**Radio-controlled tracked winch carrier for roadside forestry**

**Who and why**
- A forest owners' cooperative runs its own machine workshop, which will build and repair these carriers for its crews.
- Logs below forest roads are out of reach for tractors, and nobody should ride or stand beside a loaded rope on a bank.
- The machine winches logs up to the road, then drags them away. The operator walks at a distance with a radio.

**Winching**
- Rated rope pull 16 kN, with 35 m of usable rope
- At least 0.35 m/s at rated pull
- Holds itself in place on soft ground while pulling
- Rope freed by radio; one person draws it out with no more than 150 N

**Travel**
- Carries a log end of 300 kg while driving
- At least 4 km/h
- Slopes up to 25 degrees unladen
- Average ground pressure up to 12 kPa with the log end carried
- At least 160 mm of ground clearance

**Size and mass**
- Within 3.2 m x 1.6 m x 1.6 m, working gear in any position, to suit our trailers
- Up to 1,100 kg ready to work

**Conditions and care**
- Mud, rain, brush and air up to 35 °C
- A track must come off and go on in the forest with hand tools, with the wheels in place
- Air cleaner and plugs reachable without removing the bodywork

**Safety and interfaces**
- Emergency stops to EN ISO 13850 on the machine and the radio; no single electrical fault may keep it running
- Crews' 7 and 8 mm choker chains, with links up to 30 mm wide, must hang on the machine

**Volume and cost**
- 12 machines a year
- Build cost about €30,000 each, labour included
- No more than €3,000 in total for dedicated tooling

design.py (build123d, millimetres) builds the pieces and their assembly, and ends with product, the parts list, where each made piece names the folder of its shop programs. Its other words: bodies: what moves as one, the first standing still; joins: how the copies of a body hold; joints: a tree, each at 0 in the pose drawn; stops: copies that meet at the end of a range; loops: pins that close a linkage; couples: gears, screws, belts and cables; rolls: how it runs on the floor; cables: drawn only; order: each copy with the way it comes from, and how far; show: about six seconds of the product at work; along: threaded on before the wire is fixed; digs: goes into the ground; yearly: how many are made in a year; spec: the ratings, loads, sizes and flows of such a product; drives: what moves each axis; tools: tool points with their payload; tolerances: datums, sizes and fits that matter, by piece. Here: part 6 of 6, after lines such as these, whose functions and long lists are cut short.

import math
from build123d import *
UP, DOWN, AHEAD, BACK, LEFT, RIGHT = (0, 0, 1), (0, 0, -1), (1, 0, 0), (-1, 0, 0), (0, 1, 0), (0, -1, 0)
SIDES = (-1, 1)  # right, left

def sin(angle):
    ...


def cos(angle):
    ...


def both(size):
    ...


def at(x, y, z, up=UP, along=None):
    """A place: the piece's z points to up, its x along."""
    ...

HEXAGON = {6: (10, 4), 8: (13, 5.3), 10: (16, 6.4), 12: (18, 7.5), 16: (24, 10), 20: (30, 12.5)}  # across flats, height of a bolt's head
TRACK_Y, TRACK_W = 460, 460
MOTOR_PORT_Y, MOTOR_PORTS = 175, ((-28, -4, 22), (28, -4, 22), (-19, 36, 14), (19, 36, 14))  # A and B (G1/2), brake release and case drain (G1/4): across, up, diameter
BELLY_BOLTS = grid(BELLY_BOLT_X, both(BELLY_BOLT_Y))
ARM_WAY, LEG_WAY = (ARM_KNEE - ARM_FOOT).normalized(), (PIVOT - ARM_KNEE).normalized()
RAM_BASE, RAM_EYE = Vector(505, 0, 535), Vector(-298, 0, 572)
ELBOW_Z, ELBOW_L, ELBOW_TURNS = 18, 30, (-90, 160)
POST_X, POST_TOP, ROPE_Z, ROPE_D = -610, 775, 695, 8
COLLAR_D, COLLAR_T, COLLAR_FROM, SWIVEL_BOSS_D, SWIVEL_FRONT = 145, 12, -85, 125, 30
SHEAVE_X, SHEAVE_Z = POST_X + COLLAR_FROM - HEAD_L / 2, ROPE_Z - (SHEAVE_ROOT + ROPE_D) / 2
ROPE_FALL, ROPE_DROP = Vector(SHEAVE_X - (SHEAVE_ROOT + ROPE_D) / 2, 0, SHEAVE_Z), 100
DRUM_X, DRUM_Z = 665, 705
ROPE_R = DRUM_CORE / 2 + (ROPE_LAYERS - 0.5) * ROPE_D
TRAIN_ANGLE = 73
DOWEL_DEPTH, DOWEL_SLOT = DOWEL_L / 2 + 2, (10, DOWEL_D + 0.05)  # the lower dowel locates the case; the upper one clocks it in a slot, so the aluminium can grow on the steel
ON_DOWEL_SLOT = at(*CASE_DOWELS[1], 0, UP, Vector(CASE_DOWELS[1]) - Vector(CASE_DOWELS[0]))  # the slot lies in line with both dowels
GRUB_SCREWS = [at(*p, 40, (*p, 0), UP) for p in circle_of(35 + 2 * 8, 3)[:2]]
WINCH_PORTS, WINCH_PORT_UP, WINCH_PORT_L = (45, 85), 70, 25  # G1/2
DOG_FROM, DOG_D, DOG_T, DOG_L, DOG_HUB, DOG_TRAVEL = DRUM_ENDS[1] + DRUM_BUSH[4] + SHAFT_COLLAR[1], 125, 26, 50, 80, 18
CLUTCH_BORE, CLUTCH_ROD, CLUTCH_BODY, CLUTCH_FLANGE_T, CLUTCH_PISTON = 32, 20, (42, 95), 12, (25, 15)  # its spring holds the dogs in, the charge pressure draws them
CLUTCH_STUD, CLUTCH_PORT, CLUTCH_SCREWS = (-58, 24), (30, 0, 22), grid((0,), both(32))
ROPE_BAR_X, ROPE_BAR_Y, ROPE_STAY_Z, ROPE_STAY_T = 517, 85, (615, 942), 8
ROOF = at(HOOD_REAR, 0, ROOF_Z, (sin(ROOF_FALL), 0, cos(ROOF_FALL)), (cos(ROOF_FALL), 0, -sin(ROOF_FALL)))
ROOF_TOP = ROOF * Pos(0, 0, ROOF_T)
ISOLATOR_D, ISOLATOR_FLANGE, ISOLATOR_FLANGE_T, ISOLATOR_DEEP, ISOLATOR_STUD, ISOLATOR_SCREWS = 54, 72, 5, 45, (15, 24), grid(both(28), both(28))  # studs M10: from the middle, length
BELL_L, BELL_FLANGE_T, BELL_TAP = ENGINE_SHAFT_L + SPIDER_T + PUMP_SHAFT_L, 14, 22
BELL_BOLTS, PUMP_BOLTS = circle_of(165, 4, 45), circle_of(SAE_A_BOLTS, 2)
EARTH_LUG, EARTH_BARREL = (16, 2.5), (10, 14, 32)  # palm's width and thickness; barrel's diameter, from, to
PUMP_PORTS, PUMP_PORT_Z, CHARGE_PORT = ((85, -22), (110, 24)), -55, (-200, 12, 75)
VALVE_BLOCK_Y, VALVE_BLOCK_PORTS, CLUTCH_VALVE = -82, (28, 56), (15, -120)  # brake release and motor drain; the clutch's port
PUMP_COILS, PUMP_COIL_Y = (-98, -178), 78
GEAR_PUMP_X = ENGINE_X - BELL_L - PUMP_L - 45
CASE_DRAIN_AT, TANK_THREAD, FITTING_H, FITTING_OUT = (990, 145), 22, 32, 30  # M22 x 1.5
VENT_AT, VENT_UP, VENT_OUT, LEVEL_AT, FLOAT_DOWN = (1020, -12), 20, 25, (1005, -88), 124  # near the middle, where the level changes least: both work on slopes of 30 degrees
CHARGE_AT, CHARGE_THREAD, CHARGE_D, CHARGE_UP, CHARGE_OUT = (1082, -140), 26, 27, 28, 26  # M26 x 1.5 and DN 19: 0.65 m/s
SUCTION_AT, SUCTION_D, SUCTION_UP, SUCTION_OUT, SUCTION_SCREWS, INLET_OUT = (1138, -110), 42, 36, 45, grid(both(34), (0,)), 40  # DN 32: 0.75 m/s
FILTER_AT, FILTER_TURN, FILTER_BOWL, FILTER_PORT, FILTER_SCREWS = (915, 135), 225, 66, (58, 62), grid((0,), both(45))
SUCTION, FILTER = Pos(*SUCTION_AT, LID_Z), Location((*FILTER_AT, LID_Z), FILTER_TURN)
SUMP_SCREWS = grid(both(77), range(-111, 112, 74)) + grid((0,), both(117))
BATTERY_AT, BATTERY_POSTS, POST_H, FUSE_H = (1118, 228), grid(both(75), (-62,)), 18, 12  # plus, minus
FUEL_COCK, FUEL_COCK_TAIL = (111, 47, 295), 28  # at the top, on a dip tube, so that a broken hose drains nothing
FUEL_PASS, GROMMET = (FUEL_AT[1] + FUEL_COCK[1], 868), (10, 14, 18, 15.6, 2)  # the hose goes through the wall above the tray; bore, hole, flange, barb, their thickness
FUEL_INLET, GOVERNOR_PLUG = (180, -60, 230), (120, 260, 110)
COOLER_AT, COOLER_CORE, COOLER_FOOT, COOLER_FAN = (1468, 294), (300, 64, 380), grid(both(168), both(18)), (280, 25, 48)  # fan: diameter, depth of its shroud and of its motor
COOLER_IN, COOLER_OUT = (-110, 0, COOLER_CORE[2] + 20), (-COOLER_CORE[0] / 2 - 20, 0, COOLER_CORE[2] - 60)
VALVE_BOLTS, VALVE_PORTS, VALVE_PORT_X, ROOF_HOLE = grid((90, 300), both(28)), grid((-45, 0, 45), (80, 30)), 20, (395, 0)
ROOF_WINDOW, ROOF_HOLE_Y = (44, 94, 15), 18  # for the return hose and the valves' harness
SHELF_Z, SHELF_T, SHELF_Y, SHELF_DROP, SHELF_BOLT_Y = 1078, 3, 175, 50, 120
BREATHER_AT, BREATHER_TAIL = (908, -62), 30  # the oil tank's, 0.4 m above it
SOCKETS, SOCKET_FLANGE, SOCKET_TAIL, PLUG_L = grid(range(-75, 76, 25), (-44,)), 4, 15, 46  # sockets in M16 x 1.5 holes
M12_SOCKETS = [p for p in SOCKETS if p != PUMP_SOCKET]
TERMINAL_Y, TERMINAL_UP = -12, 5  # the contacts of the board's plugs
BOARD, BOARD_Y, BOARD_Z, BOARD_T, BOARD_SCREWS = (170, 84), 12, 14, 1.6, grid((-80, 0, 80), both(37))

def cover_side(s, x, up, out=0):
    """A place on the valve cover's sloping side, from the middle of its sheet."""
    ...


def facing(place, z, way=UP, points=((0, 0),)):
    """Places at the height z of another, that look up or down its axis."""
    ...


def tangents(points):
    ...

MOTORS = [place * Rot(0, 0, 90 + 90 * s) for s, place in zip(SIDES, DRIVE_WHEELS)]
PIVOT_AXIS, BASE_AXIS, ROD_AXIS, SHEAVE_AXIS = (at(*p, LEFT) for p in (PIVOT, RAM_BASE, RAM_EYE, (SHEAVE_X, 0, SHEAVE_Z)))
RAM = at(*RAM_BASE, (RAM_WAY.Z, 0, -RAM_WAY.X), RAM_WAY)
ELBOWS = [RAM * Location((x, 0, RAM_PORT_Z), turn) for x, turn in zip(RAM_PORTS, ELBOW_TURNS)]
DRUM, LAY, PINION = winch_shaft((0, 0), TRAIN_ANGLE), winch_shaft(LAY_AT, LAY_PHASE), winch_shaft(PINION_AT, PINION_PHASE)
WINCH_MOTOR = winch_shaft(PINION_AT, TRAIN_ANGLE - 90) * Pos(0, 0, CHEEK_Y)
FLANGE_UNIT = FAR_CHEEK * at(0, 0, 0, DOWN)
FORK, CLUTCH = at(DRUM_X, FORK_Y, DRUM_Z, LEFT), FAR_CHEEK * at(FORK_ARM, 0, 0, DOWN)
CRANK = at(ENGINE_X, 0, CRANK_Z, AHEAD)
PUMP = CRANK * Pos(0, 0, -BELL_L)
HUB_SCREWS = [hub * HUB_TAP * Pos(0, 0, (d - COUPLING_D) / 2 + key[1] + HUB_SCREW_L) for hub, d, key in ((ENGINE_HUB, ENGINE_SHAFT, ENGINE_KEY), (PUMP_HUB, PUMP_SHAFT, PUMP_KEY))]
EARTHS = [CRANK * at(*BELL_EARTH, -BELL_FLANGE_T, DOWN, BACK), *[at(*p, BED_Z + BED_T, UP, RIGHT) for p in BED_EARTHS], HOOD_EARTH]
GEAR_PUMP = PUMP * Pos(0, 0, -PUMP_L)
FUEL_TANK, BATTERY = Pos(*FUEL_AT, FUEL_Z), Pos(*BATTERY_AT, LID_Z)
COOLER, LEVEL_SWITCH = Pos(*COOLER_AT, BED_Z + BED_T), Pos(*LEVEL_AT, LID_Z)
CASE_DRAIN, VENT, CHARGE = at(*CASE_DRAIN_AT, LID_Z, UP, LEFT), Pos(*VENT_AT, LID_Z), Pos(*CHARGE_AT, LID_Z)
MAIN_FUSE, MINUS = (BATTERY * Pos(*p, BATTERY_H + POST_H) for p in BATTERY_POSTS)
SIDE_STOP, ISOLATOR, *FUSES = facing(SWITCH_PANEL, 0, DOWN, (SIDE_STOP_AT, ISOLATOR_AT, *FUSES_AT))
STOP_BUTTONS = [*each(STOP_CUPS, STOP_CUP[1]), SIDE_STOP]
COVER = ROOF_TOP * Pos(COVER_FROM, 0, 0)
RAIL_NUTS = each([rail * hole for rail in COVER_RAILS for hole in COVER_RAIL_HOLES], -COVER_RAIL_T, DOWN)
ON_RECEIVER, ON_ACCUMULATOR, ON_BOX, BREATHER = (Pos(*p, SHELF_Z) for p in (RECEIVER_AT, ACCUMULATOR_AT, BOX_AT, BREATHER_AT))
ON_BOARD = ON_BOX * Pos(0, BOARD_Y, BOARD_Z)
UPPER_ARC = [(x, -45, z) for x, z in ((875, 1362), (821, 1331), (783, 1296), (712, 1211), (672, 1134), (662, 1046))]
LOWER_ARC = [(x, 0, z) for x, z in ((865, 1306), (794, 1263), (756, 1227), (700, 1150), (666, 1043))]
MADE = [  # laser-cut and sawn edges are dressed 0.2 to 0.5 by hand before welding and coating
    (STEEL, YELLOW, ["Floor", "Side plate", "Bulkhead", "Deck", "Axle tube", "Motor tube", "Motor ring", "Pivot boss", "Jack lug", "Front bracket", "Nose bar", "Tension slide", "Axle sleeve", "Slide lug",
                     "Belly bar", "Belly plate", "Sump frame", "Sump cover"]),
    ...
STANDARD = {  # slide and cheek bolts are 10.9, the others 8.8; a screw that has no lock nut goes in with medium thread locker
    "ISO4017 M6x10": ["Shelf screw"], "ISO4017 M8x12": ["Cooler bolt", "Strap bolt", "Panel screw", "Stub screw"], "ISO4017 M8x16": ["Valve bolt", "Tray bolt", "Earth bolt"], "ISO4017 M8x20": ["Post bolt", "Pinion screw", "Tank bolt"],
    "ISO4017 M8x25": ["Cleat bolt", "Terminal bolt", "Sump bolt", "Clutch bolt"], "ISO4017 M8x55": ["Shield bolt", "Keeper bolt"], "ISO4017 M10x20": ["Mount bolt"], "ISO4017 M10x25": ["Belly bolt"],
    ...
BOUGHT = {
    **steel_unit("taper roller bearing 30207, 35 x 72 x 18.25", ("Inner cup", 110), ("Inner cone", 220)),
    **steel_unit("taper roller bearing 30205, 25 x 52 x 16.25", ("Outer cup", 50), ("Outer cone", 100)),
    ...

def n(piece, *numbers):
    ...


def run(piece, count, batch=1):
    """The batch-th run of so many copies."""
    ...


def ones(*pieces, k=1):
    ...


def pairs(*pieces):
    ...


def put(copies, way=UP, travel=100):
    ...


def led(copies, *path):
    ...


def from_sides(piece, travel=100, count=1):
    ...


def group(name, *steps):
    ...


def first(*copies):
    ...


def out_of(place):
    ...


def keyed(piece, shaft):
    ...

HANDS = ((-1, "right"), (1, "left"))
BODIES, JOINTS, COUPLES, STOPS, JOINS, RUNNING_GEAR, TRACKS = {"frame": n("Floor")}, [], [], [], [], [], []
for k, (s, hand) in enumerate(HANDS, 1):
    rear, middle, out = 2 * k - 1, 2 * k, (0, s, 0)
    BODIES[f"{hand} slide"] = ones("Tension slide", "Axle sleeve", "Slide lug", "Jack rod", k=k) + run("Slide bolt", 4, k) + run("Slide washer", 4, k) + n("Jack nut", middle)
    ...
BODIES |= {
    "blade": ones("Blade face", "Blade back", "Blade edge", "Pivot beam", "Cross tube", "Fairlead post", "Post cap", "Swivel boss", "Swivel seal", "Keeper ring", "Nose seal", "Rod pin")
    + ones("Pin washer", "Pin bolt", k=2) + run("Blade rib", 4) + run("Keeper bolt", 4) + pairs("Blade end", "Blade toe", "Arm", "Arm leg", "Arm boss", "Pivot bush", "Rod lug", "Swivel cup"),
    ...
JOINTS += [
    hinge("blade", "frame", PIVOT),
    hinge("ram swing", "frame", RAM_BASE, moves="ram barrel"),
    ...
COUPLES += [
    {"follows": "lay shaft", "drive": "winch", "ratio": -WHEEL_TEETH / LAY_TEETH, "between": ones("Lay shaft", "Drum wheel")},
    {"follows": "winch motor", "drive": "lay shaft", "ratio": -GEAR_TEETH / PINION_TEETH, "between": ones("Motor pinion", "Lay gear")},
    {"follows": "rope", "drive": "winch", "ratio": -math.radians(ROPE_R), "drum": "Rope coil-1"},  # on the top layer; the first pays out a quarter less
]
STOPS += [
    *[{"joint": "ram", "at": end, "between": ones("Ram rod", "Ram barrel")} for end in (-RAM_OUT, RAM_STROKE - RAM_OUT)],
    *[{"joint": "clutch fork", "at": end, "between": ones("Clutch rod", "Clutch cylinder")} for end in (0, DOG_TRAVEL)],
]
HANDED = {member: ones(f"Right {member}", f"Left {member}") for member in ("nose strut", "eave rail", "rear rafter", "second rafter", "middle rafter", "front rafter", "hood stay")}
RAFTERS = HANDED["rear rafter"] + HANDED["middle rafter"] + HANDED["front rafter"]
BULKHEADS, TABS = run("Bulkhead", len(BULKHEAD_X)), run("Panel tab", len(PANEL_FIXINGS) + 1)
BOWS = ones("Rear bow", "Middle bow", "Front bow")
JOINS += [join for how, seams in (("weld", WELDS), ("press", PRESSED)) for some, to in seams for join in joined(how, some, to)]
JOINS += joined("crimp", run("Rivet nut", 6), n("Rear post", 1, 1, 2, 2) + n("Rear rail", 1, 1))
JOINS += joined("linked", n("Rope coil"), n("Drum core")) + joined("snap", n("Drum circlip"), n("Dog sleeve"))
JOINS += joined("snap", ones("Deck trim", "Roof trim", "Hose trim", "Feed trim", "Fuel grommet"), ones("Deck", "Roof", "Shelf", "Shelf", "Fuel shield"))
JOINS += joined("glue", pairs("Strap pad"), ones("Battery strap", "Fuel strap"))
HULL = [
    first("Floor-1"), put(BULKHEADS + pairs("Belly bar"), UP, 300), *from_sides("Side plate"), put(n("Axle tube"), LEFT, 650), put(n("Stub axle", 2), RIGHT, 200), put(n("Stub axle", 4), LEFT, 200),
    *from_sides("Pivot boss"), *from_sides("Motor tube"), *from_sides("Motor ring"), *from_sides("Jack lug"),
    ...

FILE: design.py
LINKAGE = [
    group("post", first("Fairlead post-1"), put(n("Post cap")), put(n("Swivel boss"), BACK, 120)),  # its bearing seats are bored now, while it still fits the mill
    group("beam", first("Pivot beam-1"), *from_sides("Arm boss")),  # the bosses are finished; a mandrel keeps them in line until the blade is welded
    group("blade", first("Blade face-1"), put(["@post"], UP, 250), put(n("Blade edge") + n("Blade rib", 1, 2), AHEAD, 200), put(n("Blade rib", 3, 4), AHEAD, 200),
          put(n("Blade back"), AHEAD, 200), *from_sides("Blade end"), *from_sides("Blade toe"), put(pairs("Arm"), AHEAD),
          group("yoke", first("Cross tube-1"), *from_sides("Rod lug")), put(["@yoke"], UP, 150), put(pairs("Arm leg"), AHEAD), put(["@beam"], LEG_WAY), *from_sides("Pivot bush"),
          put(ones("Swivel cup", "Swivel cone"), BACK, 60), put(n("Swivel seal"), BACK, 30), put(ones("Swivel cup", "Swivel cone", k=2), AHEAD, 60)),
    put(["@blade"], BACK, 400), put(n("Pivot pin"), RIGHT, 500), put(pairs("Pin retainer"), BACK, 30), *from_sides("Retainer screw", 30, 2),
    group("ram", first("Ram barrel-1", "Ram rod-1"), put(pairs("Port elbow"), out_of(RAM), 30), *from_sides("Ram spacer")),
    led(["@ram"], (-100, 0, 0), (0, 0, 300)), put(ones("Base pin", "Rod pin"), RIGHT, 150), put(pairs("Pin washer"), LEFT), put(pairs("Pin bolt"), LEFT),
    group("sheave", first("Sheave-1"), *from_sides("Sheave outer ring", 40), put(n("Sheave inner ring"), RIGHT, 40), put(n("Sheave seal"), RIGHT, 30), put(n("Sheave spacer"), LEFT), put(n("Sheave shim"), LEFT),
          put(n("Sheave spacer", 2), LEFT), put(n("Sheave inner ring", 2), LEFT, 40), put(n("Sheave seal", 2), LEFT, 30), *from_sides("Sheave collar", 30)),  # packed with EP2 grease
    group("roller", first("Cross roller-1"), *from_sides("Roller bush", 30)),
    group("fairlead", first("Spindle-1"), put(n("Fairlead head"), BACK), *from_sides("Roller boss", 40),
          put(["@roller"], BACK, 50), put(n("Roller screw"), RIGHT, 130), put(n("Roller washer"), LEFT, 30), put(n("Roller nut"), LEFT, 30),
          put(["@sheave"], DOWN, 200), put(n("Sheave pin"), RIGHT, 150), put(n("Pin washer", 3), LEFT), put(n("Sheave lock washer"), LEFT), put(n("Pin bolt", 3), LEFT)),
    put(["@fairlead"], BACK, 150), put(n("Swivel nut"), AHEAD, 50),
    group("keeper", first("Keeper ring-1"), put(n("Nose seal"), BACK, 30)), put(["@keeper"], AHEAD, 50), put(run("Keeper bolt", 4), AHEAD, 70),
    put(n("Rope end"), BACK),  # the sleeve is swaged on once the rope is threaded through the spindle
]
WINCH = [  # the case is packed with grease; liquid gasket closes its rim and the motor's pilot. Each bearing is pressed on by its inner ring, and its outer ring slides into its seat
    group("gears", first("Lay shaft-1"), put(n("Gear key"), LAY.x_axis.direction, 20), put(n("Lay gear"), LEFT, 80), *[put(ones("Lay inner ring", "Lay outer ring", k=k), (0, -s, 0), 30) for k, s in enumerate(SIDES, 1)],
          put(n("Drum wheel"), (-cos(TRAIN_ANGLE), 0, -sin(TRAIN_ANGLE)), 30)),
    group("case", first("Gear case-1"), put(n("Bearing cap"), RIGHT, 20)),
    group("drum", first("Drum core-1"), *from_sides("Drum flange"), *from_sides("Drum bush", 50), {"put": n("Rope coil"), "in_place": "wound"}, put(n("Rope clamp"), LEFT, 30), put(pairs("Rope clamp screw"), LEFT, 30)),
    group("drum shaft", first("Drum shaft-1"), put(["@drum"], RIGHT, 300)),
    group("clutch", first("Dog sleeve-1"), put(run("Dog pin", 3), RIGHT, 40), put(n("Clutch fork"), LEFT, 40), put(n("Drum circlip"), LEFT, 30)),
    group("motor", first("Winch motor-1", "Winch motor shaft-1"), put(n("Motor pinion"), RIGHT, 50), put(n("Pinion washer"), RIGHT, 20), put(n("Pinion screw"), RIGHT, 30)),
    group("winch", first("Gear cheek-1"), put(pairs("Case dowel"), RIGHT, 30), put(pairs("Drag spring"), LEFT, 30), put(pairs("Drag pad"), LEFT, 30),
          put(["@drum shaft"], LEFT, 150), put(ones("Drum inner ring", "Drum outer ring"), RIGHT, 120), *keyed("Wheel key", DRUM), put(["@gears"], RIGHT, 120),
          put(ones("Main inner ring", "Main outer ring"), RIGHT, 40), put(["@case"], RIGHT, 150), put(run("Case screw", 4), LEFT, 50), put(["@motor"], LEFT), put(pairs("Winch motor screw"), LEFT, 200),
          *keyed("Dog key", DRUM), put(["@clutch"], LEFT, 160)),
    led(["@winch"], (0, -5, 0), (50, 0, 0), (0, 0, 850)), put(run("Gear cheek bolt", 6), RIGHT, 60),
    # The case and the gear cheek alone align the gears; the self-aligning flange unit is set to the shaft before its bolts are drawn up
    put(n("Bearing cheek"), LEFT), put(run("Bearing cheek bolt", 6), LEFT, 50), put(ones("Flange unit", "Flange unit ring"), LEFT), put(run("Flange unit bolt", 4), LEFT, 50),
    *[put(n("Grub screw", k), out_of(FLANGE_UNIT * place), 20) for k, place in enumerate(GRUB_SCREWS, 1)],
    group("clutch cylinder", first("Clutch cylinder-1", "Clutch rod-1"), put(n("Clutch nut"), RIGHT, 30)), put(["@clutch cylinder"], LEFT), put(pairs("Clutch bolt"), LEFT, 50),
]
POWER = [
    put(n("Sump gasket"), DOWN, 300), put(n("Sump cover"), DOWN, 300), put(run("Sump bolt", len(SUMP_SCREWS)), DOWN, 40), put(n("Drain seal"), DOWN, 20), put(n("Drain plug"), DOWN, 30),
    put(n("Deck trim"), UP, 20), put(ones("Tank fitting", "Charge fitting", "Vent elbow", "Suction fitting", "Return filter", "Level switch"), UP, 220), put(run("Tank bolt", 4), UP, 90), put(run("Rubber mount", 5), UP, 50),
    *[led(n("Mount nut", k, k + 2), (0, 0, -60), (0, -85 * s, 0), (600, 0, 0)) for k, s in enumerate(SIDES, 1)],
    group("pump", first("Tandem pump-1", "Pump shaft-1"), put(n("Pump hub"), AHEAD), put(n("Hub screw", 2), out_of(HUB_SCREWS[1]), 30)),
    group("power pack", first(*ones("Engine", "Crankshaft", "Fan shroud", "Silencer")), put(n("Engine hub"), BACK), put(n("Hub screw"), out_of(HUB_SCREWS[0]), 30), put(n("Coupling spider"), BACK),
          put(n("Bell housing"), BACK, 150), put(run("Bell bolt", 4), BACK, 50), put(n("Earth lug"), BACK, 20), put(n("Earth bolt"), BACK, 30),
          put(["@pump"], BACK), put(run("Pump bolt", 2), BACK, 31), put(n("Gear pump"), BACK), put(run("Pump bolt", 2, 2), BACK, 50)),
    put(n("Earth lug", 2, 3), UP, 20), put(n("Earth bolt", 2, 3), UP, 30), put(["@power pack"], UP, 700), led(n("Mount bolt", 1, 3), (0, 0, 21), (0, -400, 0)), led(n("Mount bolt", 2, 4, 5), (0, 0, 21), (0, 400, 0)),
    put(ones("Oil cooler", "Battery"), UP, 500), group("battery strap", first("Battery strap-1"), put(n("Strap pad"), DOWN, 200)), put(["@battery strap"], UP, 400),
    put(run("Cooler bolt", 4) + pairs("Strap bolt"), UP, 20), put(n("Main fuse"), UP, 30), put(n("Terminal bolt"), UP, 40),
    put(n("Belly plate"), DOWN), put(run("Belly bolt", len(BELLY_BOLTS)), DOWN, 40),  # once the wheel motors' hoses are done up from below
]
HOOD = [
    group("hood", first("Rear rail-1"), *from_sides("Waist rail"), put(n("Cross rail", 2), AHEAD), put(pairs("Rear post", "Middle post", "Front post"), DOWN), *from_sides("Sill"), put(n("Cross rail"), AHEAD),
          *from_sides("Second post"), put(RAFTERS), put(HANDED["second rafter"]), put(HANDED["eave rail"]), put(BOWS, DOWN, 60),
          group("roof", first("Roof-1"), put(n("Clinch nut", *range(14, 20)), -out_of(ROOF), 10)), put(["@roof"]), put(HANDED["hood stay"], BACK), put(pairs("Hood foot", "Skirt"), DOWN),
          *[group(f"{hand} rail", first(f"Cover rail-{k}"), put(n("Clinch nut", *range(5 + 3 * k, 8 + 3 * k)), out_of(RAIL_NUTS[3 * k - 1]), 10)) for k, (_, hand) in enumerate(HANDS, 1)],
          *[put([f"@{hand} rail"]) for _, hand in HANDS], put(TABS[:8] + TABS[16:], LEFT, 30), put(TABS[8:16], AHEAD, 30),
          put(ones("Pump mesh", "Silencer mesh"), RIGHT, 50), *from_sides("Small mesh", 50), *from_sides("Long mesh", 50),
          put(ones("Rear mesh", "Rear side mesh", "Fuel shield") + pairs("Stay mesh"), BACK, 20), put(n("Fuel tray"), BACK), put(n("Switch panel"), LEFT, 50),
          put(n("Brow mesh"), AHEAD, 20), put(pairs("Hood lug"), AHEAD), put(n("Roof trim"), out_of(ROOF), 20),
          put(ones("Isolator") + n("Stop button", 3) + pairs("Fuse holder"), out_of(SIDE_STOP), 90), put(run("Isolator screw", 4), out_of(SIDE_STOP), 20), put(n("Panel nut", 3, 4, 5), -out_of(SIDE_STOP), 100),
          *from_sides("Rivet nut", 30, 2), put(run("Rivet nut", 2, 3), BACK, 30),
          group("heat shield", first("Heat shield-1"), *[led(run("Clinch nut", 2, k), (0, -10, 0), (60 * s, 0, 0)) for k, s in enumerate(SIDES, 1)], put(n("Clinch nut", 5, 6, 7), LEFT, 20)),
          put(["@heat shield"], RIGHT), led(run("Heat shield screw", 4), (0, 150, 0), (0, 0, -500)),
          put(n("Valve bank"), out_of(ROOF)), put(run("Valve bolt", 4), -out_of(ROOF), 30)),
    put(["@hood"], UP, 800), put(pairs("Foot bolt"), UP, 40), *[led(n("Foot nut", k), (0, 0, -20), (0, 110 * s, 0)) for k, s in enumerate(SIDES, 1)], *from_sides("Hood bolt", 40),
    put(n("Earth lug", 4), BACK, 20), put(n("Earth bolt", 4), BACK, 30), put(n("Roof hatch"), out_of(ROOF)), put(run("Hatch screw", 6), out_of(ROOF), 20),
    put(n("Tail ring"), RIGHT), put(run("Tail screw", 3), RIGHT, 20), put(n("Tailpipe"), RIGHT, 250), put(n("Stub screw"), AHEAD, 30),
    put(n("Fuel grommet"), BACK, 15), put(n("Fuel tank"), UP, 400), group("fuel strap", first("Fuel strap-1"), put(n("Strap pad", 2), DOWN, 350)), put(["@fuel strap"], UP, 400),
    put(pairs("Tray bolt"), UP, 30), put(pairs("Tray nut"), DOWN, 15),
    *[group(f"{hand} front", first(f"Front mesh-{k}"), put(n("Stop cup", k), AHEAD), put(n("Stop button", k), AHEAD), put(n("Panel nut", k), BACK, 70)) for k, (_, hand) in enumerate(HANDS, 1)],
    put(ones("Battery mesh", "Cooler mesh"), LEFT, 50), *[led([f"@{hand} front"], (3, 0, 0), (0, 0, 30), (100, 0, 0)) for _, hand in HANDS],
    put(run("Panel screw", 8), LEFT, 20), put(run("Panel screw", 8, 2), AHEAD, 20),
]
CONTROLS = [
    group("control box", first("Control box-1"), put(run("Box socket", len(M12_SOCKETS)) + n("Pump socket"), DOWN, 20), put(n("Driver board")), put(run("Board screw", 6), UP, 60), put(n("Box lid")), put(run("Lid screw", 4), UP, 20)),
    group("shelf", first("Shelf-1"), put(["@control box"]), put(ones("Hose trim", "Feed trim"), UP, 20),
          put(ones("Receiver", "Accumulator", "Breather")), put(run("Shelf screw", 6), DOWN, 20), put(n("Panel nut", 6), DOWN, 40)),
    put(run("Spacer", 4), AHEAD, 40), put(["@shelf"], UP, 500), *[led(n("Post bolt", 4 + k), (-25, 0, 0), (0, 500 * s, 0)) for k, s in enumerate(SIDES, 1)],
    led(n("Box plug", 1, 2, 3), (0, 0, -56), (75, 0, 0), (0, -600, 0)), led(n("Box plug", 4, 5, 6) + n("Pump plug"), (0, 0, -56), (0, -600, 0)),
    put(run("Shield bolt", 2, 2), BACK, 70), *[led(n("Shield nut", 2 + k), (25, 0, 0), (0, 0, -45), (0, 400 * s, 0)) for k, s in enumerate(SIDES, 1)],
    *[group(f"{hand} guard", first(f"Side guard-{k}"), put(n("Guard lip", k), DOWN)) for k, (_, hand) in enumerate(HANDS, 1)], *[put([f"@{hand} guard"], (0, s, 0), 300) for s, hand in HANDS],
    *from_sides("Post bolt", 30, 2), put(pairs("Shield bolt"), BACK, 70), led(pairs("Shield nut"), (25, 0, 0), (0, 0, 300)),
    *[put(n("Hose guard", k), (0, -1 if k < 3 else 1, 0), 400) for k in range(1, 5)],  # slid on the hoses before these are coupled
    put(n("Valve cover"), out_of(ROOF), 200), *[put(run("Cover screw", 3, k), out_of(COVER * cover_side(s, 0, 0)), 20) for k, s in enumerate(SIDES, 1)],
]


def cable(d, start, end, *way, finish="black rubber", body="frame"):
    """From one port to another, by the points of its way, or places whose z points along it; a port's z points out of it."""
    points = [start.position, *[p.position if isinstance(p, Location) else Vector(p) for p in way], end.position]
    ways = [out_of(start), *[out_of(p) if isinstance(p, Location) else w for p, w in zip(way, tangents(points))], -out_of(end)]
    return {"d": d, "finish": finish, "through": [[body if p is points[-1] else "frame", list(p), list(w)] for p, w in zip(points, ways)]}


def hairpin(d, start, end):
    """Between two ports that look the same way: half a circle from the first, then straight on to the second."""
    out = out_of(start)
    turned = end.position + out * out.dot(start.position - end.position)
    middle, across = (start.position + turned) / 2, (start.position - turned) / 2
    arc = [(middle + across * cos(a) + out * across.length * sin(a), out * cos(a) - across.normalized() * sin(a)) for a in range(0, 181, 30)]
    return {"d": d, "finish": "black rubber", "through": [["frame", list(p), list(w)] for p, w in (*arc, (end.position, -out))]}


def pigtail(k):
    """From its plug on the board, over and down to its socket."""
    x, y = SOCKETS[k]
    terminal, socket = ON_BOARD * Pos(x, TERMINAL_Y, BOARD_T + TERMINAL_UP), ON_BOX * Pos(x, y, SOCKET_TAIL)
    arch = [(terminal.position.Y, 37), ((terminal.position.Y + socket.position.Y) / 2, 56), (socket.position.Y, 37)]
    return cable(4.5, terminal, socket, *[(socket.position.X, across, SHELF_Z + up) for across, up in arch])


def tails(place, z, apart=5):
    """The two terminals under a panel control."""
    return [place * at(x, 0, z, DOWN) for x in both(apart)]


VALVE_PORT = {p: ROOF_TOP * at(VALVE_PORT_X, *p, BACK) for p in VALVE_PORTS}
MOTOR_PORT = {s: [place * at(s * x, y, MOTOR_PORT_Y - TRACK_Y, DOWN) for x, y, _ in MOTOR_PORTS] for s, place in zip(SIDES, MOTORS)}
PLUS, PLUGS = MAIN_FUSE * at(-30, 0, FUSE_H / 2, BACK), facing(ON_BOX, -SOCKET_FLANGE - PLUG_L, DOWN, SOCKETS)
FUSE_TABS, STOP_TABS = [tails(place, -45) for place in FUSES], [tails(place, -47) for place in STOP_BUTTONS]
STUDS = tails(ISOLATOR, -ISOLATOR_DEEP - ISOLATOR_STUD[1], ISOLATOR_STUD[0])
STUD_LUGS = [STUDS[1] * at(5, 0, z, AHEAD) for z in (-7, -15)]
EARTH_ENDS = [lug * at(EARTH_BARREL[2], 0, EARTH_BARREL[0] / 2 + 0.5, AHEAD) for lug in EARTHS]
COOLER_PLUGS = [COOLER * at(-50, -COOLER_CORE[1] / 2 - y, COOLER_CORE[2] / 2, BACK) for y in (32, 41)]
# Each piston pump and its wheel motor make a closed loop, 27 l/min at 210 bar; the charge pressure lifts the brakes and draws the winch's clutch.
# Each wheel motor flushes hot oil out of its loop into the pump's case, which drains to the tank.
# The gear pump sends 36 l/min from the tank to the valve bank, which feeds the winch motor and the ram; the accumulator damps the ram.
HOSES = [
    *[cable(19, PUMP * Pos(s * PUMP_PORTS[0][0], PUMP_PORTS[0][1], PUMP_PORT_Z), MOTOR_PORT[s][1], (1215, s * 88, 700), (1221, s * 81, 558), (1217, s * 69, 360)) for s in SIDES],
    *[cable(19, PUMP * Pos(s * PUMP_PORTS[1][0], PUMP_PORTS[1][1], PUMP_PORT_Z), MOTOR_PORT[s][0], (1239, s * 110, 727), (1260, s * 82, 566), (1282, s * 63, 356)) for s in SIDES],
    *[cable(10, PUMP * Pos(s * VALVE_BLOCK_PORTS[0], VALVE_BLOCK_Y, PUMP_PORT_Z), MOTOR_PORT[s][2], (1218, s * 26, 653), (1256, s * 25, 542), (1262, s * 57, 378)) for s in SIDES],
    *[cable(10, PUMP * Pos(s * VALVE_BLOCK_PORTS[1], VALVE_BLOCK_Y, PUMP_PORT_Z), MOTOR_PORT[s][3], (1212, s * 53, 655), (1248, s * 49, 542), (1246, s * 76, 372)) for s in SIDES],
    hairpin(SUCTION_D, SUCTION * at(0, -SUCTION_OUT, SUCTION_UP, RIGHT), GEAR_PUMP * at(-INLET_OUT, 0, -45, BACK)),  # half a metre long, so that the power pack can rock
    hairpin(CHARGE_D, CHARGE * at(0, -CHARGE_OUT, CHARGE_UP, RIGHT), PUMP * at(-CHARGE_PORT[2], CHARGE_PORT[1], CHARGE_PORT[0], BACK)),  # the charge pump's suction
    cable(10, VENT * at(-VENT_OUT, 0, VENT_UP, BACK), BREATHER * at(0, 0, -BREATHER_TAIL, DOWN), (920, -30, 692), (845, -62, 712), (818, -68, 790), (860, -66, 920)),  # it rises all the way, so that oil runs back
    cable(16, CASE_DRAIN * at(FITTING_OUT, 0, FITTING_H, AHEAD), PUMP * at(CHARGE_PORT[2], CHARGE_PORT[1], CHARGE_PORT[0], AHEAD), (985, 254, 731), (976, 252, 804), (971, 179, 839)),  # the case drain
    cable(10, PUMP * at(CLUTCH_VALVE[0], VALVE_BLOCK_Y, CLUTCH_VALVE[1], DOWN), CLUTCH * at(*CLUTCH_PORT, AHEAD), (902, 27, 696), (854, 77, 696), (830, 173, 704)),
    cable(19, GEAR_PUMP * at(0, 70, -45, LEFT), VALVE_PORT[-45, 30], (866, -7, 1010), (GEAR_PUMP_X, -10, SHELF_Z), (868, -14, 1125), (868, -38, 1261)),
    *[cable(19, VALVE_PORT[port], WINCH_MOTOR * at(-WINCH_PORT_L, -WINCH_PORT_UP, z, BACK), *arc) for port, z, arc in zip(((-45, 80), (0, 30)), WINCH_PORTS, (UPPER_ARC, LOWER_ARC))],
    cable(14, VALVE_PORT[45, 80], ELBOWS[1] * at(ELBOW_L, 0, ELBOW_Z, AHEAD), (860, 45, 1355), (720, 45, 1230), (630, 50, 1075), (612, 110, 950), (610, 190, 830), (570, 222, 690), (490, 185, 570), (410, 110, 480),
          (384, 20, 460), (386, -55, 470), (372, -100, 515), (310, -90, 562), (220, -52, 600), body="ram barrel"),
    cable(14, VALVE_PORT[45, 30], ELBOWS[0] * at(ELBOW_L, 0, ELBOW_Z, AHEAD), (865, 45, 1306), (740, 45, 1215), (655, 50, 1075), (634, 110, 950), (628, 196, 830), (575, 245, 680), (470, 170, 605), body="ram barrel"),
    cable(10, VALVE_PORT[0, 80], ON_ACCUMULATOR * at(0, 45, 15, LEFT), (885, 24, 1350), (800, 24, 1215), (748, 8, 1125)),
    cable(19, ROOF_TOP * at(ROOF_HOLE[0], -ROOF_HOLE_Y, 15, DOWN), COOLER * Pos(*COOLER_IN), (1328, 3, 1176), (1332, 81, 1134), (1351, 236, 1111)),
    cable(19, COOLER * at(*COOLER_OUT, BACK), FILTER * Pos(FILTER_PORT[0], 0, FILTER_PORT[1]), (1190, 255, 930), (1040, 135, 915), (930, 100, 890)),
    cable(8, FUEL_TANK * Pos(*FUEL_COCK) * at(0, 0, -FUEL_COCK_TAIL, DOWN), CRANK * at(*FUEL_INLET, DOWN),
          *[at(935 - 26 * cos(a), FUEL_PASS[0], FUEL_PASS[1] + 26 - 26 * sin(a), (sin(a), 0, -cos(a))) for a in (0, 45, 90)], at(970, *FUEL_PASS, AHEAD), (1200, 345, 780), (1275, 270, 735), (1360, 190, 722)),
]

WIRES = [
    cable(9, PLUS, STUDS[0], (959, 188, 892), (997, 233, 973), (1120, 280, 1035), finish="red plastic"),
    cable(9, STUDS[1], CRANK * at(128, -45, 85, DOWN), (1188, 285, 1035), (1230, 190, 950), (1262, 150, 800), finish="red plastic"),
    cable(9, MINUS, CRANK * at(*BELL_BOLTS[0], -BELL_FLANGE_T - HEXAGON[10][1], DOWN), (1194, 138, 900), (1218, 80, 878)),  # earth, under a bolt of the bell housing
    hairpin(9, EARTH_ENDS[1], EARTH_ENDS[0]),  # earth straps of 25 mm2: past the rubber mounts to the hull,
    cable(9, *EARTH_ENDS[2:], (1325, -262, 668), (1292, -288, 785)),  # and on to the hood
    cable(4, STUD_LUGS[0], FUSE_TABS[0][0], (1224, 350, 1071), finish="red plastic"),
    cable(4, STUD_LUGS[1], FUSE_TABS[1][0], (1225, 335, 1096), finish="red plastic"),
    cable(4, PLUGS[0] * Pos(2.2, 0), FUSE_TABS[0][1], (775, 90, 992), (900, 135, 985), (1050, 200, 1005), (1225, 300, 1010), finish="red plastic"),
    cable(4, PLUGS[0] * Pos(-2.2, 0), MINUS * at(0, 11, -7, LEFT), (770, 100, 982), (900, 150, 972), (1100, 222, 915), (1182, 214, 876)),
    cable(4, FUSE_TABS[1][1], COOLER_PLUGS[0], (1262, 290, 1050), (1290, 236, 900), (1350, 230, 820), finish="red plastic"),
    cable(4, MINUS * at(14, 0, -7, AHEAD), COOLER_PLUGS[1], (1270, 195, 835), (1350, 220, 813)),
    cable(6, PLUGS[1], STOP_TABS[2][0], (797, 81, 977), (924, 134, 984), (1066, 192, 1043), (1192, 254, 1111)),
    cable(6, STOP_TABS[2][1], STOP_TABS[1][0], (1262, 275, 1120), (1330, 340, 1070), (1500, 365, 1030), (1625, 372, 900), (1642, 366, 820)),
    cable(6, STOP_TABS[1][1], STOP_TABS[0][1], (1640, 345, 765), (1666, 260, 738), (1670, 170, 734), (1670, -170, 734), (1666, -250, 738), (1640, -335, 765)),
    cable(6, PLUGS[2], ON_RECEIVER * at(0, 0, -25, DOWN), (798, 31, 972), (827, -90, 985)),
    cable(6, PLUGS[3], ROOF_TOP * at(350, ROOF_HOLE_Y, 60, AHEAD), (845, 50, 995), (1000, 40, 1000), (1270, 22, 1120), (1326, ROOF_HOLE_Y, 1190), (1352, ROOF_HOLE_Y, 1250)),
    cable(7, PLUGS[4], PUMP * at(-8, 98, PUMP_COILS[1], LEFT), (868, 50, 982), (960, 10, 945)),
    cable(6, PUMP * at(8, 98, PUMP_COILS[1], LEFT), PUMP * at(-8, 98, PUMP_COILS[0], LEFT), (1042, 0, 922)),
    cable(6, PUMP * at(8, 98, PUMP_COILS[0], LEFT), PUMP * at(70, VALVE_BLOCK_Y, PUMP_PORT_Z - 40, AHEAD), (1070, 50, 935), (1050, 120, 876), (1067, 126, 759), (1080, 104, 717)),
    cable(6, PLUGS[5], CRANK * at(*GOVERNOR_PLUG, DOWN), (899, 69, 976), (1104, 88, 995), (1300, 116, 1040)),
    cable(4, PLUGS[6] * Pos(2.2, 0), LEVEL_SWITCH * Pos(0, 0, FITTING_H), (900, 27, 982), (905, -70, 900), (912, -110, 800), (950, -100, 738), (990, -90, 734)),
    cable(4, PLUGS[6] * Pos(-2.2, 0), CLUTCH * Pos(0, 0, CLUTCH_BODY[1] + 15), (878, 103, 936), (850, 189, 814), (813, 308, 759), (780, 314, 721)),
    *[pigtail(k) for k in range(len(SOCKETS))],
]
ON_SHEAVE = ["fairlead", list(Vector(SHEAVE_X, 0, SHEAVE_Z) + Vector(-cos(45), 0, sin(45)) * (ROPE_Z - SHEAVE_Z)), [-1, 0, -1]]
OFF_SHEAVE = ["fairlead", list(ROPE_FALL), list(DOWN)]
IN_FAIRLEAD = [[body, [x, 0, ROPE_Z], list(BACK)] for body, x in (("blade", POST_X + SWIVEL_FRONT), ("fairlead", POST_X), ("fairlead", SHEAVE_X))]
ROPE = [{"d": ROPE_D, "finish": "#b9bec4 paint", "through": way} for way in (
    [["frame", [DRUM_X, 0, DRUM_Z + ROPE_R], list(BACK)], ["frame", [ROPE_BAR_X - 60, 0, 788], [-1, 0, -0.08]], ["frame", [20, 0, 738], [-1, 0, -0.1]], *IN_FAIRLEAD, ON_SHEAVE, OFF_SHEAVE],
    [OFF_SHEAVE, ["rope end", list(ROPE_FALL - Vector(0, 0, ROPE_DROP)), list(DOWN)]],
)]

product = {
    "name": "Tracked forestry winch carrier",
    "yearly": 12,
    "pieces": {
        **{name: {"folder": name.lower().replace(" ", "_"), "material": material, "finish": finish} for material, finish, names in MADE for name in names},
        **{name: {"bought": size} for size, names in STANDARD.items() for name in names},
        **BOUGHT,
    },
    "bodies": BODIES,
    "joins": JOINS,
    "joints": JOINTS,
    "stops": STOPS,
    "loops": [{"between": ["ram rod", "blade"], "at": list(RAM_EYE), "axis": list(LEFT)}, {"between": ["clutch fork", "clutch"], "at": list(FORK.position), "axis": list(LEFT)}],
    "couples": COUPLES,
    "rolls": {"along": list(AHEAD), "wheels": [["right track", "Lug tyre-1"], ["left track", "Lug tyre-2"]]},  # the tyres run on their tracks, and these on the ground
    "digs": ones("Blade face", "Blade back", "Blade edge") + pairs("Blade end", "Blade toe"),
    "drives": [
        *[{"joint": f"{hand} track", "by": ones("Wheel motor", "Wheel motor shaft", k=k), "rated": 950, "peak": 1150, "speed": 318, "brake": True} for k, (_, hand) in enumerate(HANDS, 1)],
        # The ram lifts with 180 bar, 38.8 kN, and lowers with 60 bar, 18.7 kN: against a taut rope it stalls at 12 kN in the rope, which is under the winch's own pull
        {"joint": "ram", "by": ones("Ram barrel", "Ram rod"), "rated": 38800, "peak": 38800, "speed": 60, "brake": True},  # its brake is the load-holding valve
        {"joint": "winch", "by": ones("Winch motor", "Winch motor shaft"), "rated": 1150, "peak": 1180, "speed": 354, "brake": True},
        {"joint": "clutch fork", "by": ones("Clutch cylinder", "Clutch rod"), "rated": 580, "peak": 580, "speed": 60},  # 18 bar on 490 mm2, less its spring
    ],
    "tools": [{"on": "Sheave-1", "at": list(SHEAVE_AXIS.position), "payload_kg": 300}],
    # 12 V from the battery, which the engine charges with 26 A; main fuse 150 A, isolator and starter (100 A) are joined by 25 mm2 cable.
    # The battery's minus is on the bell housing; 25 mm2 earth straps lead from there past the rubber mounts to the hull, and on to the hood.
    # Isolator, second panel fuse 20 A: the cooler's fan, 9 A, by its own thermostat.
    # Isolator, first panel fuse 20 A, socket 1 (L-coded): the board's supply, 11 A at most, in two rails with a 7.5 A fuse each (F1, F2). Its 5 V regulator feeds the controller, 0.1 A.
    # Rail A, 4.8 A at 14.4 V: winch, blade and right track. Rail B, 5.8 A: left track, brake release, clutch and engine.
    # Socket 2 (B-coded): the three stop buttons, in two channels. Socket 3 (8 pins): receiver, 12 V 0.2 A, serial data, and its two stop contacts.
    # Each channel holds one of the force-guided relays K1 and K2 (two poles of 8 A); each rail passes a pole of both. The controller can drop either, and reads both rails to find a welded contact.
    # Every coil has its minus on earth and is switched on its plus side (Q3 to Q26, 5 A), behind a resettable fuse of its own: a wire that chafes to earth stops it, and trips that.
    # Socket 4 (M-coded): winch in and out, blade up and down, 1.5 A each; the winch brake opens with the oil.
    # Socket 5 (M16, 12 pins of 3 A, cores of 0.25 mm2): each pump's two proportional coils, 1.2 A each, pulsed, and regulated by a shunt in their return; brake release and clutch, 1.5 A each, 1.8 A at 14.4 V; charge pressure switch (input).
    # Socket 6 (5 pins): engine run (0.5 A; without it the engine's control earths the ignition and shuts the fuel), start relay (0.3 A), governor's speed (0 to 5 V), oil pressure switch (input).
    # Socket 7 (D-coded): tank level and temperature switches, and the clutch's end switch (inputs); the winch doesn't haul until the dogs are home.
    "cables": [*ROPE, *HOSES, *WIRES],
    "order": [*HULL, *RUNNING_GEAR, *LINKAGE, *WINCH, *POWER, *HOOD, *CONTROLS, *TRACKS],
    "show": [
        {"move": {"clutch fork": DOG_TRAVEL, "crankshaft": 180}, "seconds": 0.3},
        {"move": {"clutch fork": 0, "crankshaft": 360}, "seconds": 0.3},
        {"move": {"winch": -240, "sheave": -400, "crankshaft": 720}, "seconds": 1},
        {"move": {"fairlead": 35, "crankshaft": 1080}, "seconds": 0.5},
        {"move": {"fairlead": 0, "crankshaft": 1440}, "seconds": 0.5},
        {"move": {"winch": 0, "sheave": 0, "crankshaft": 2160}, "seconds": 1},
        {"move": {"ram": -190, "crankshaft": 2880}, "seconds": 1.1},
        {"move": {"roll": 900, "crankshaft": 3960}, "seconds": 1.8},
        {"move": {"ram": 0, "crankshaft": 4680}, "seconds": 0.9},
    ],
    "tolerances": {"Gear case": {"features": [{"at": list((ON_DOWEL_SLOT * Pos(0, flank, DOWEL_DEPTH / 2)).position), "place": 0.02} for flank in both(DOWEL_SLOT[1] / 2)]}},
    "spec": {
        "size": [2730, 1380, None],
        "grams": 900000,
        "volts": 12,
        "hot": {"Engine-1": 100, "Silencer-1": 400},
        "loads": [{"on": "Sheave-1", "newtons": 16000, "way": list(BACK)}, {"joint": "winch", "newton_metres": 1150},
                  {"on": "Sheave-1", "newtons": 22600, "way": [cos(45), 0, -sin(45)]}],  # both legs of a rope that leaves the sheave straight down
    },
}
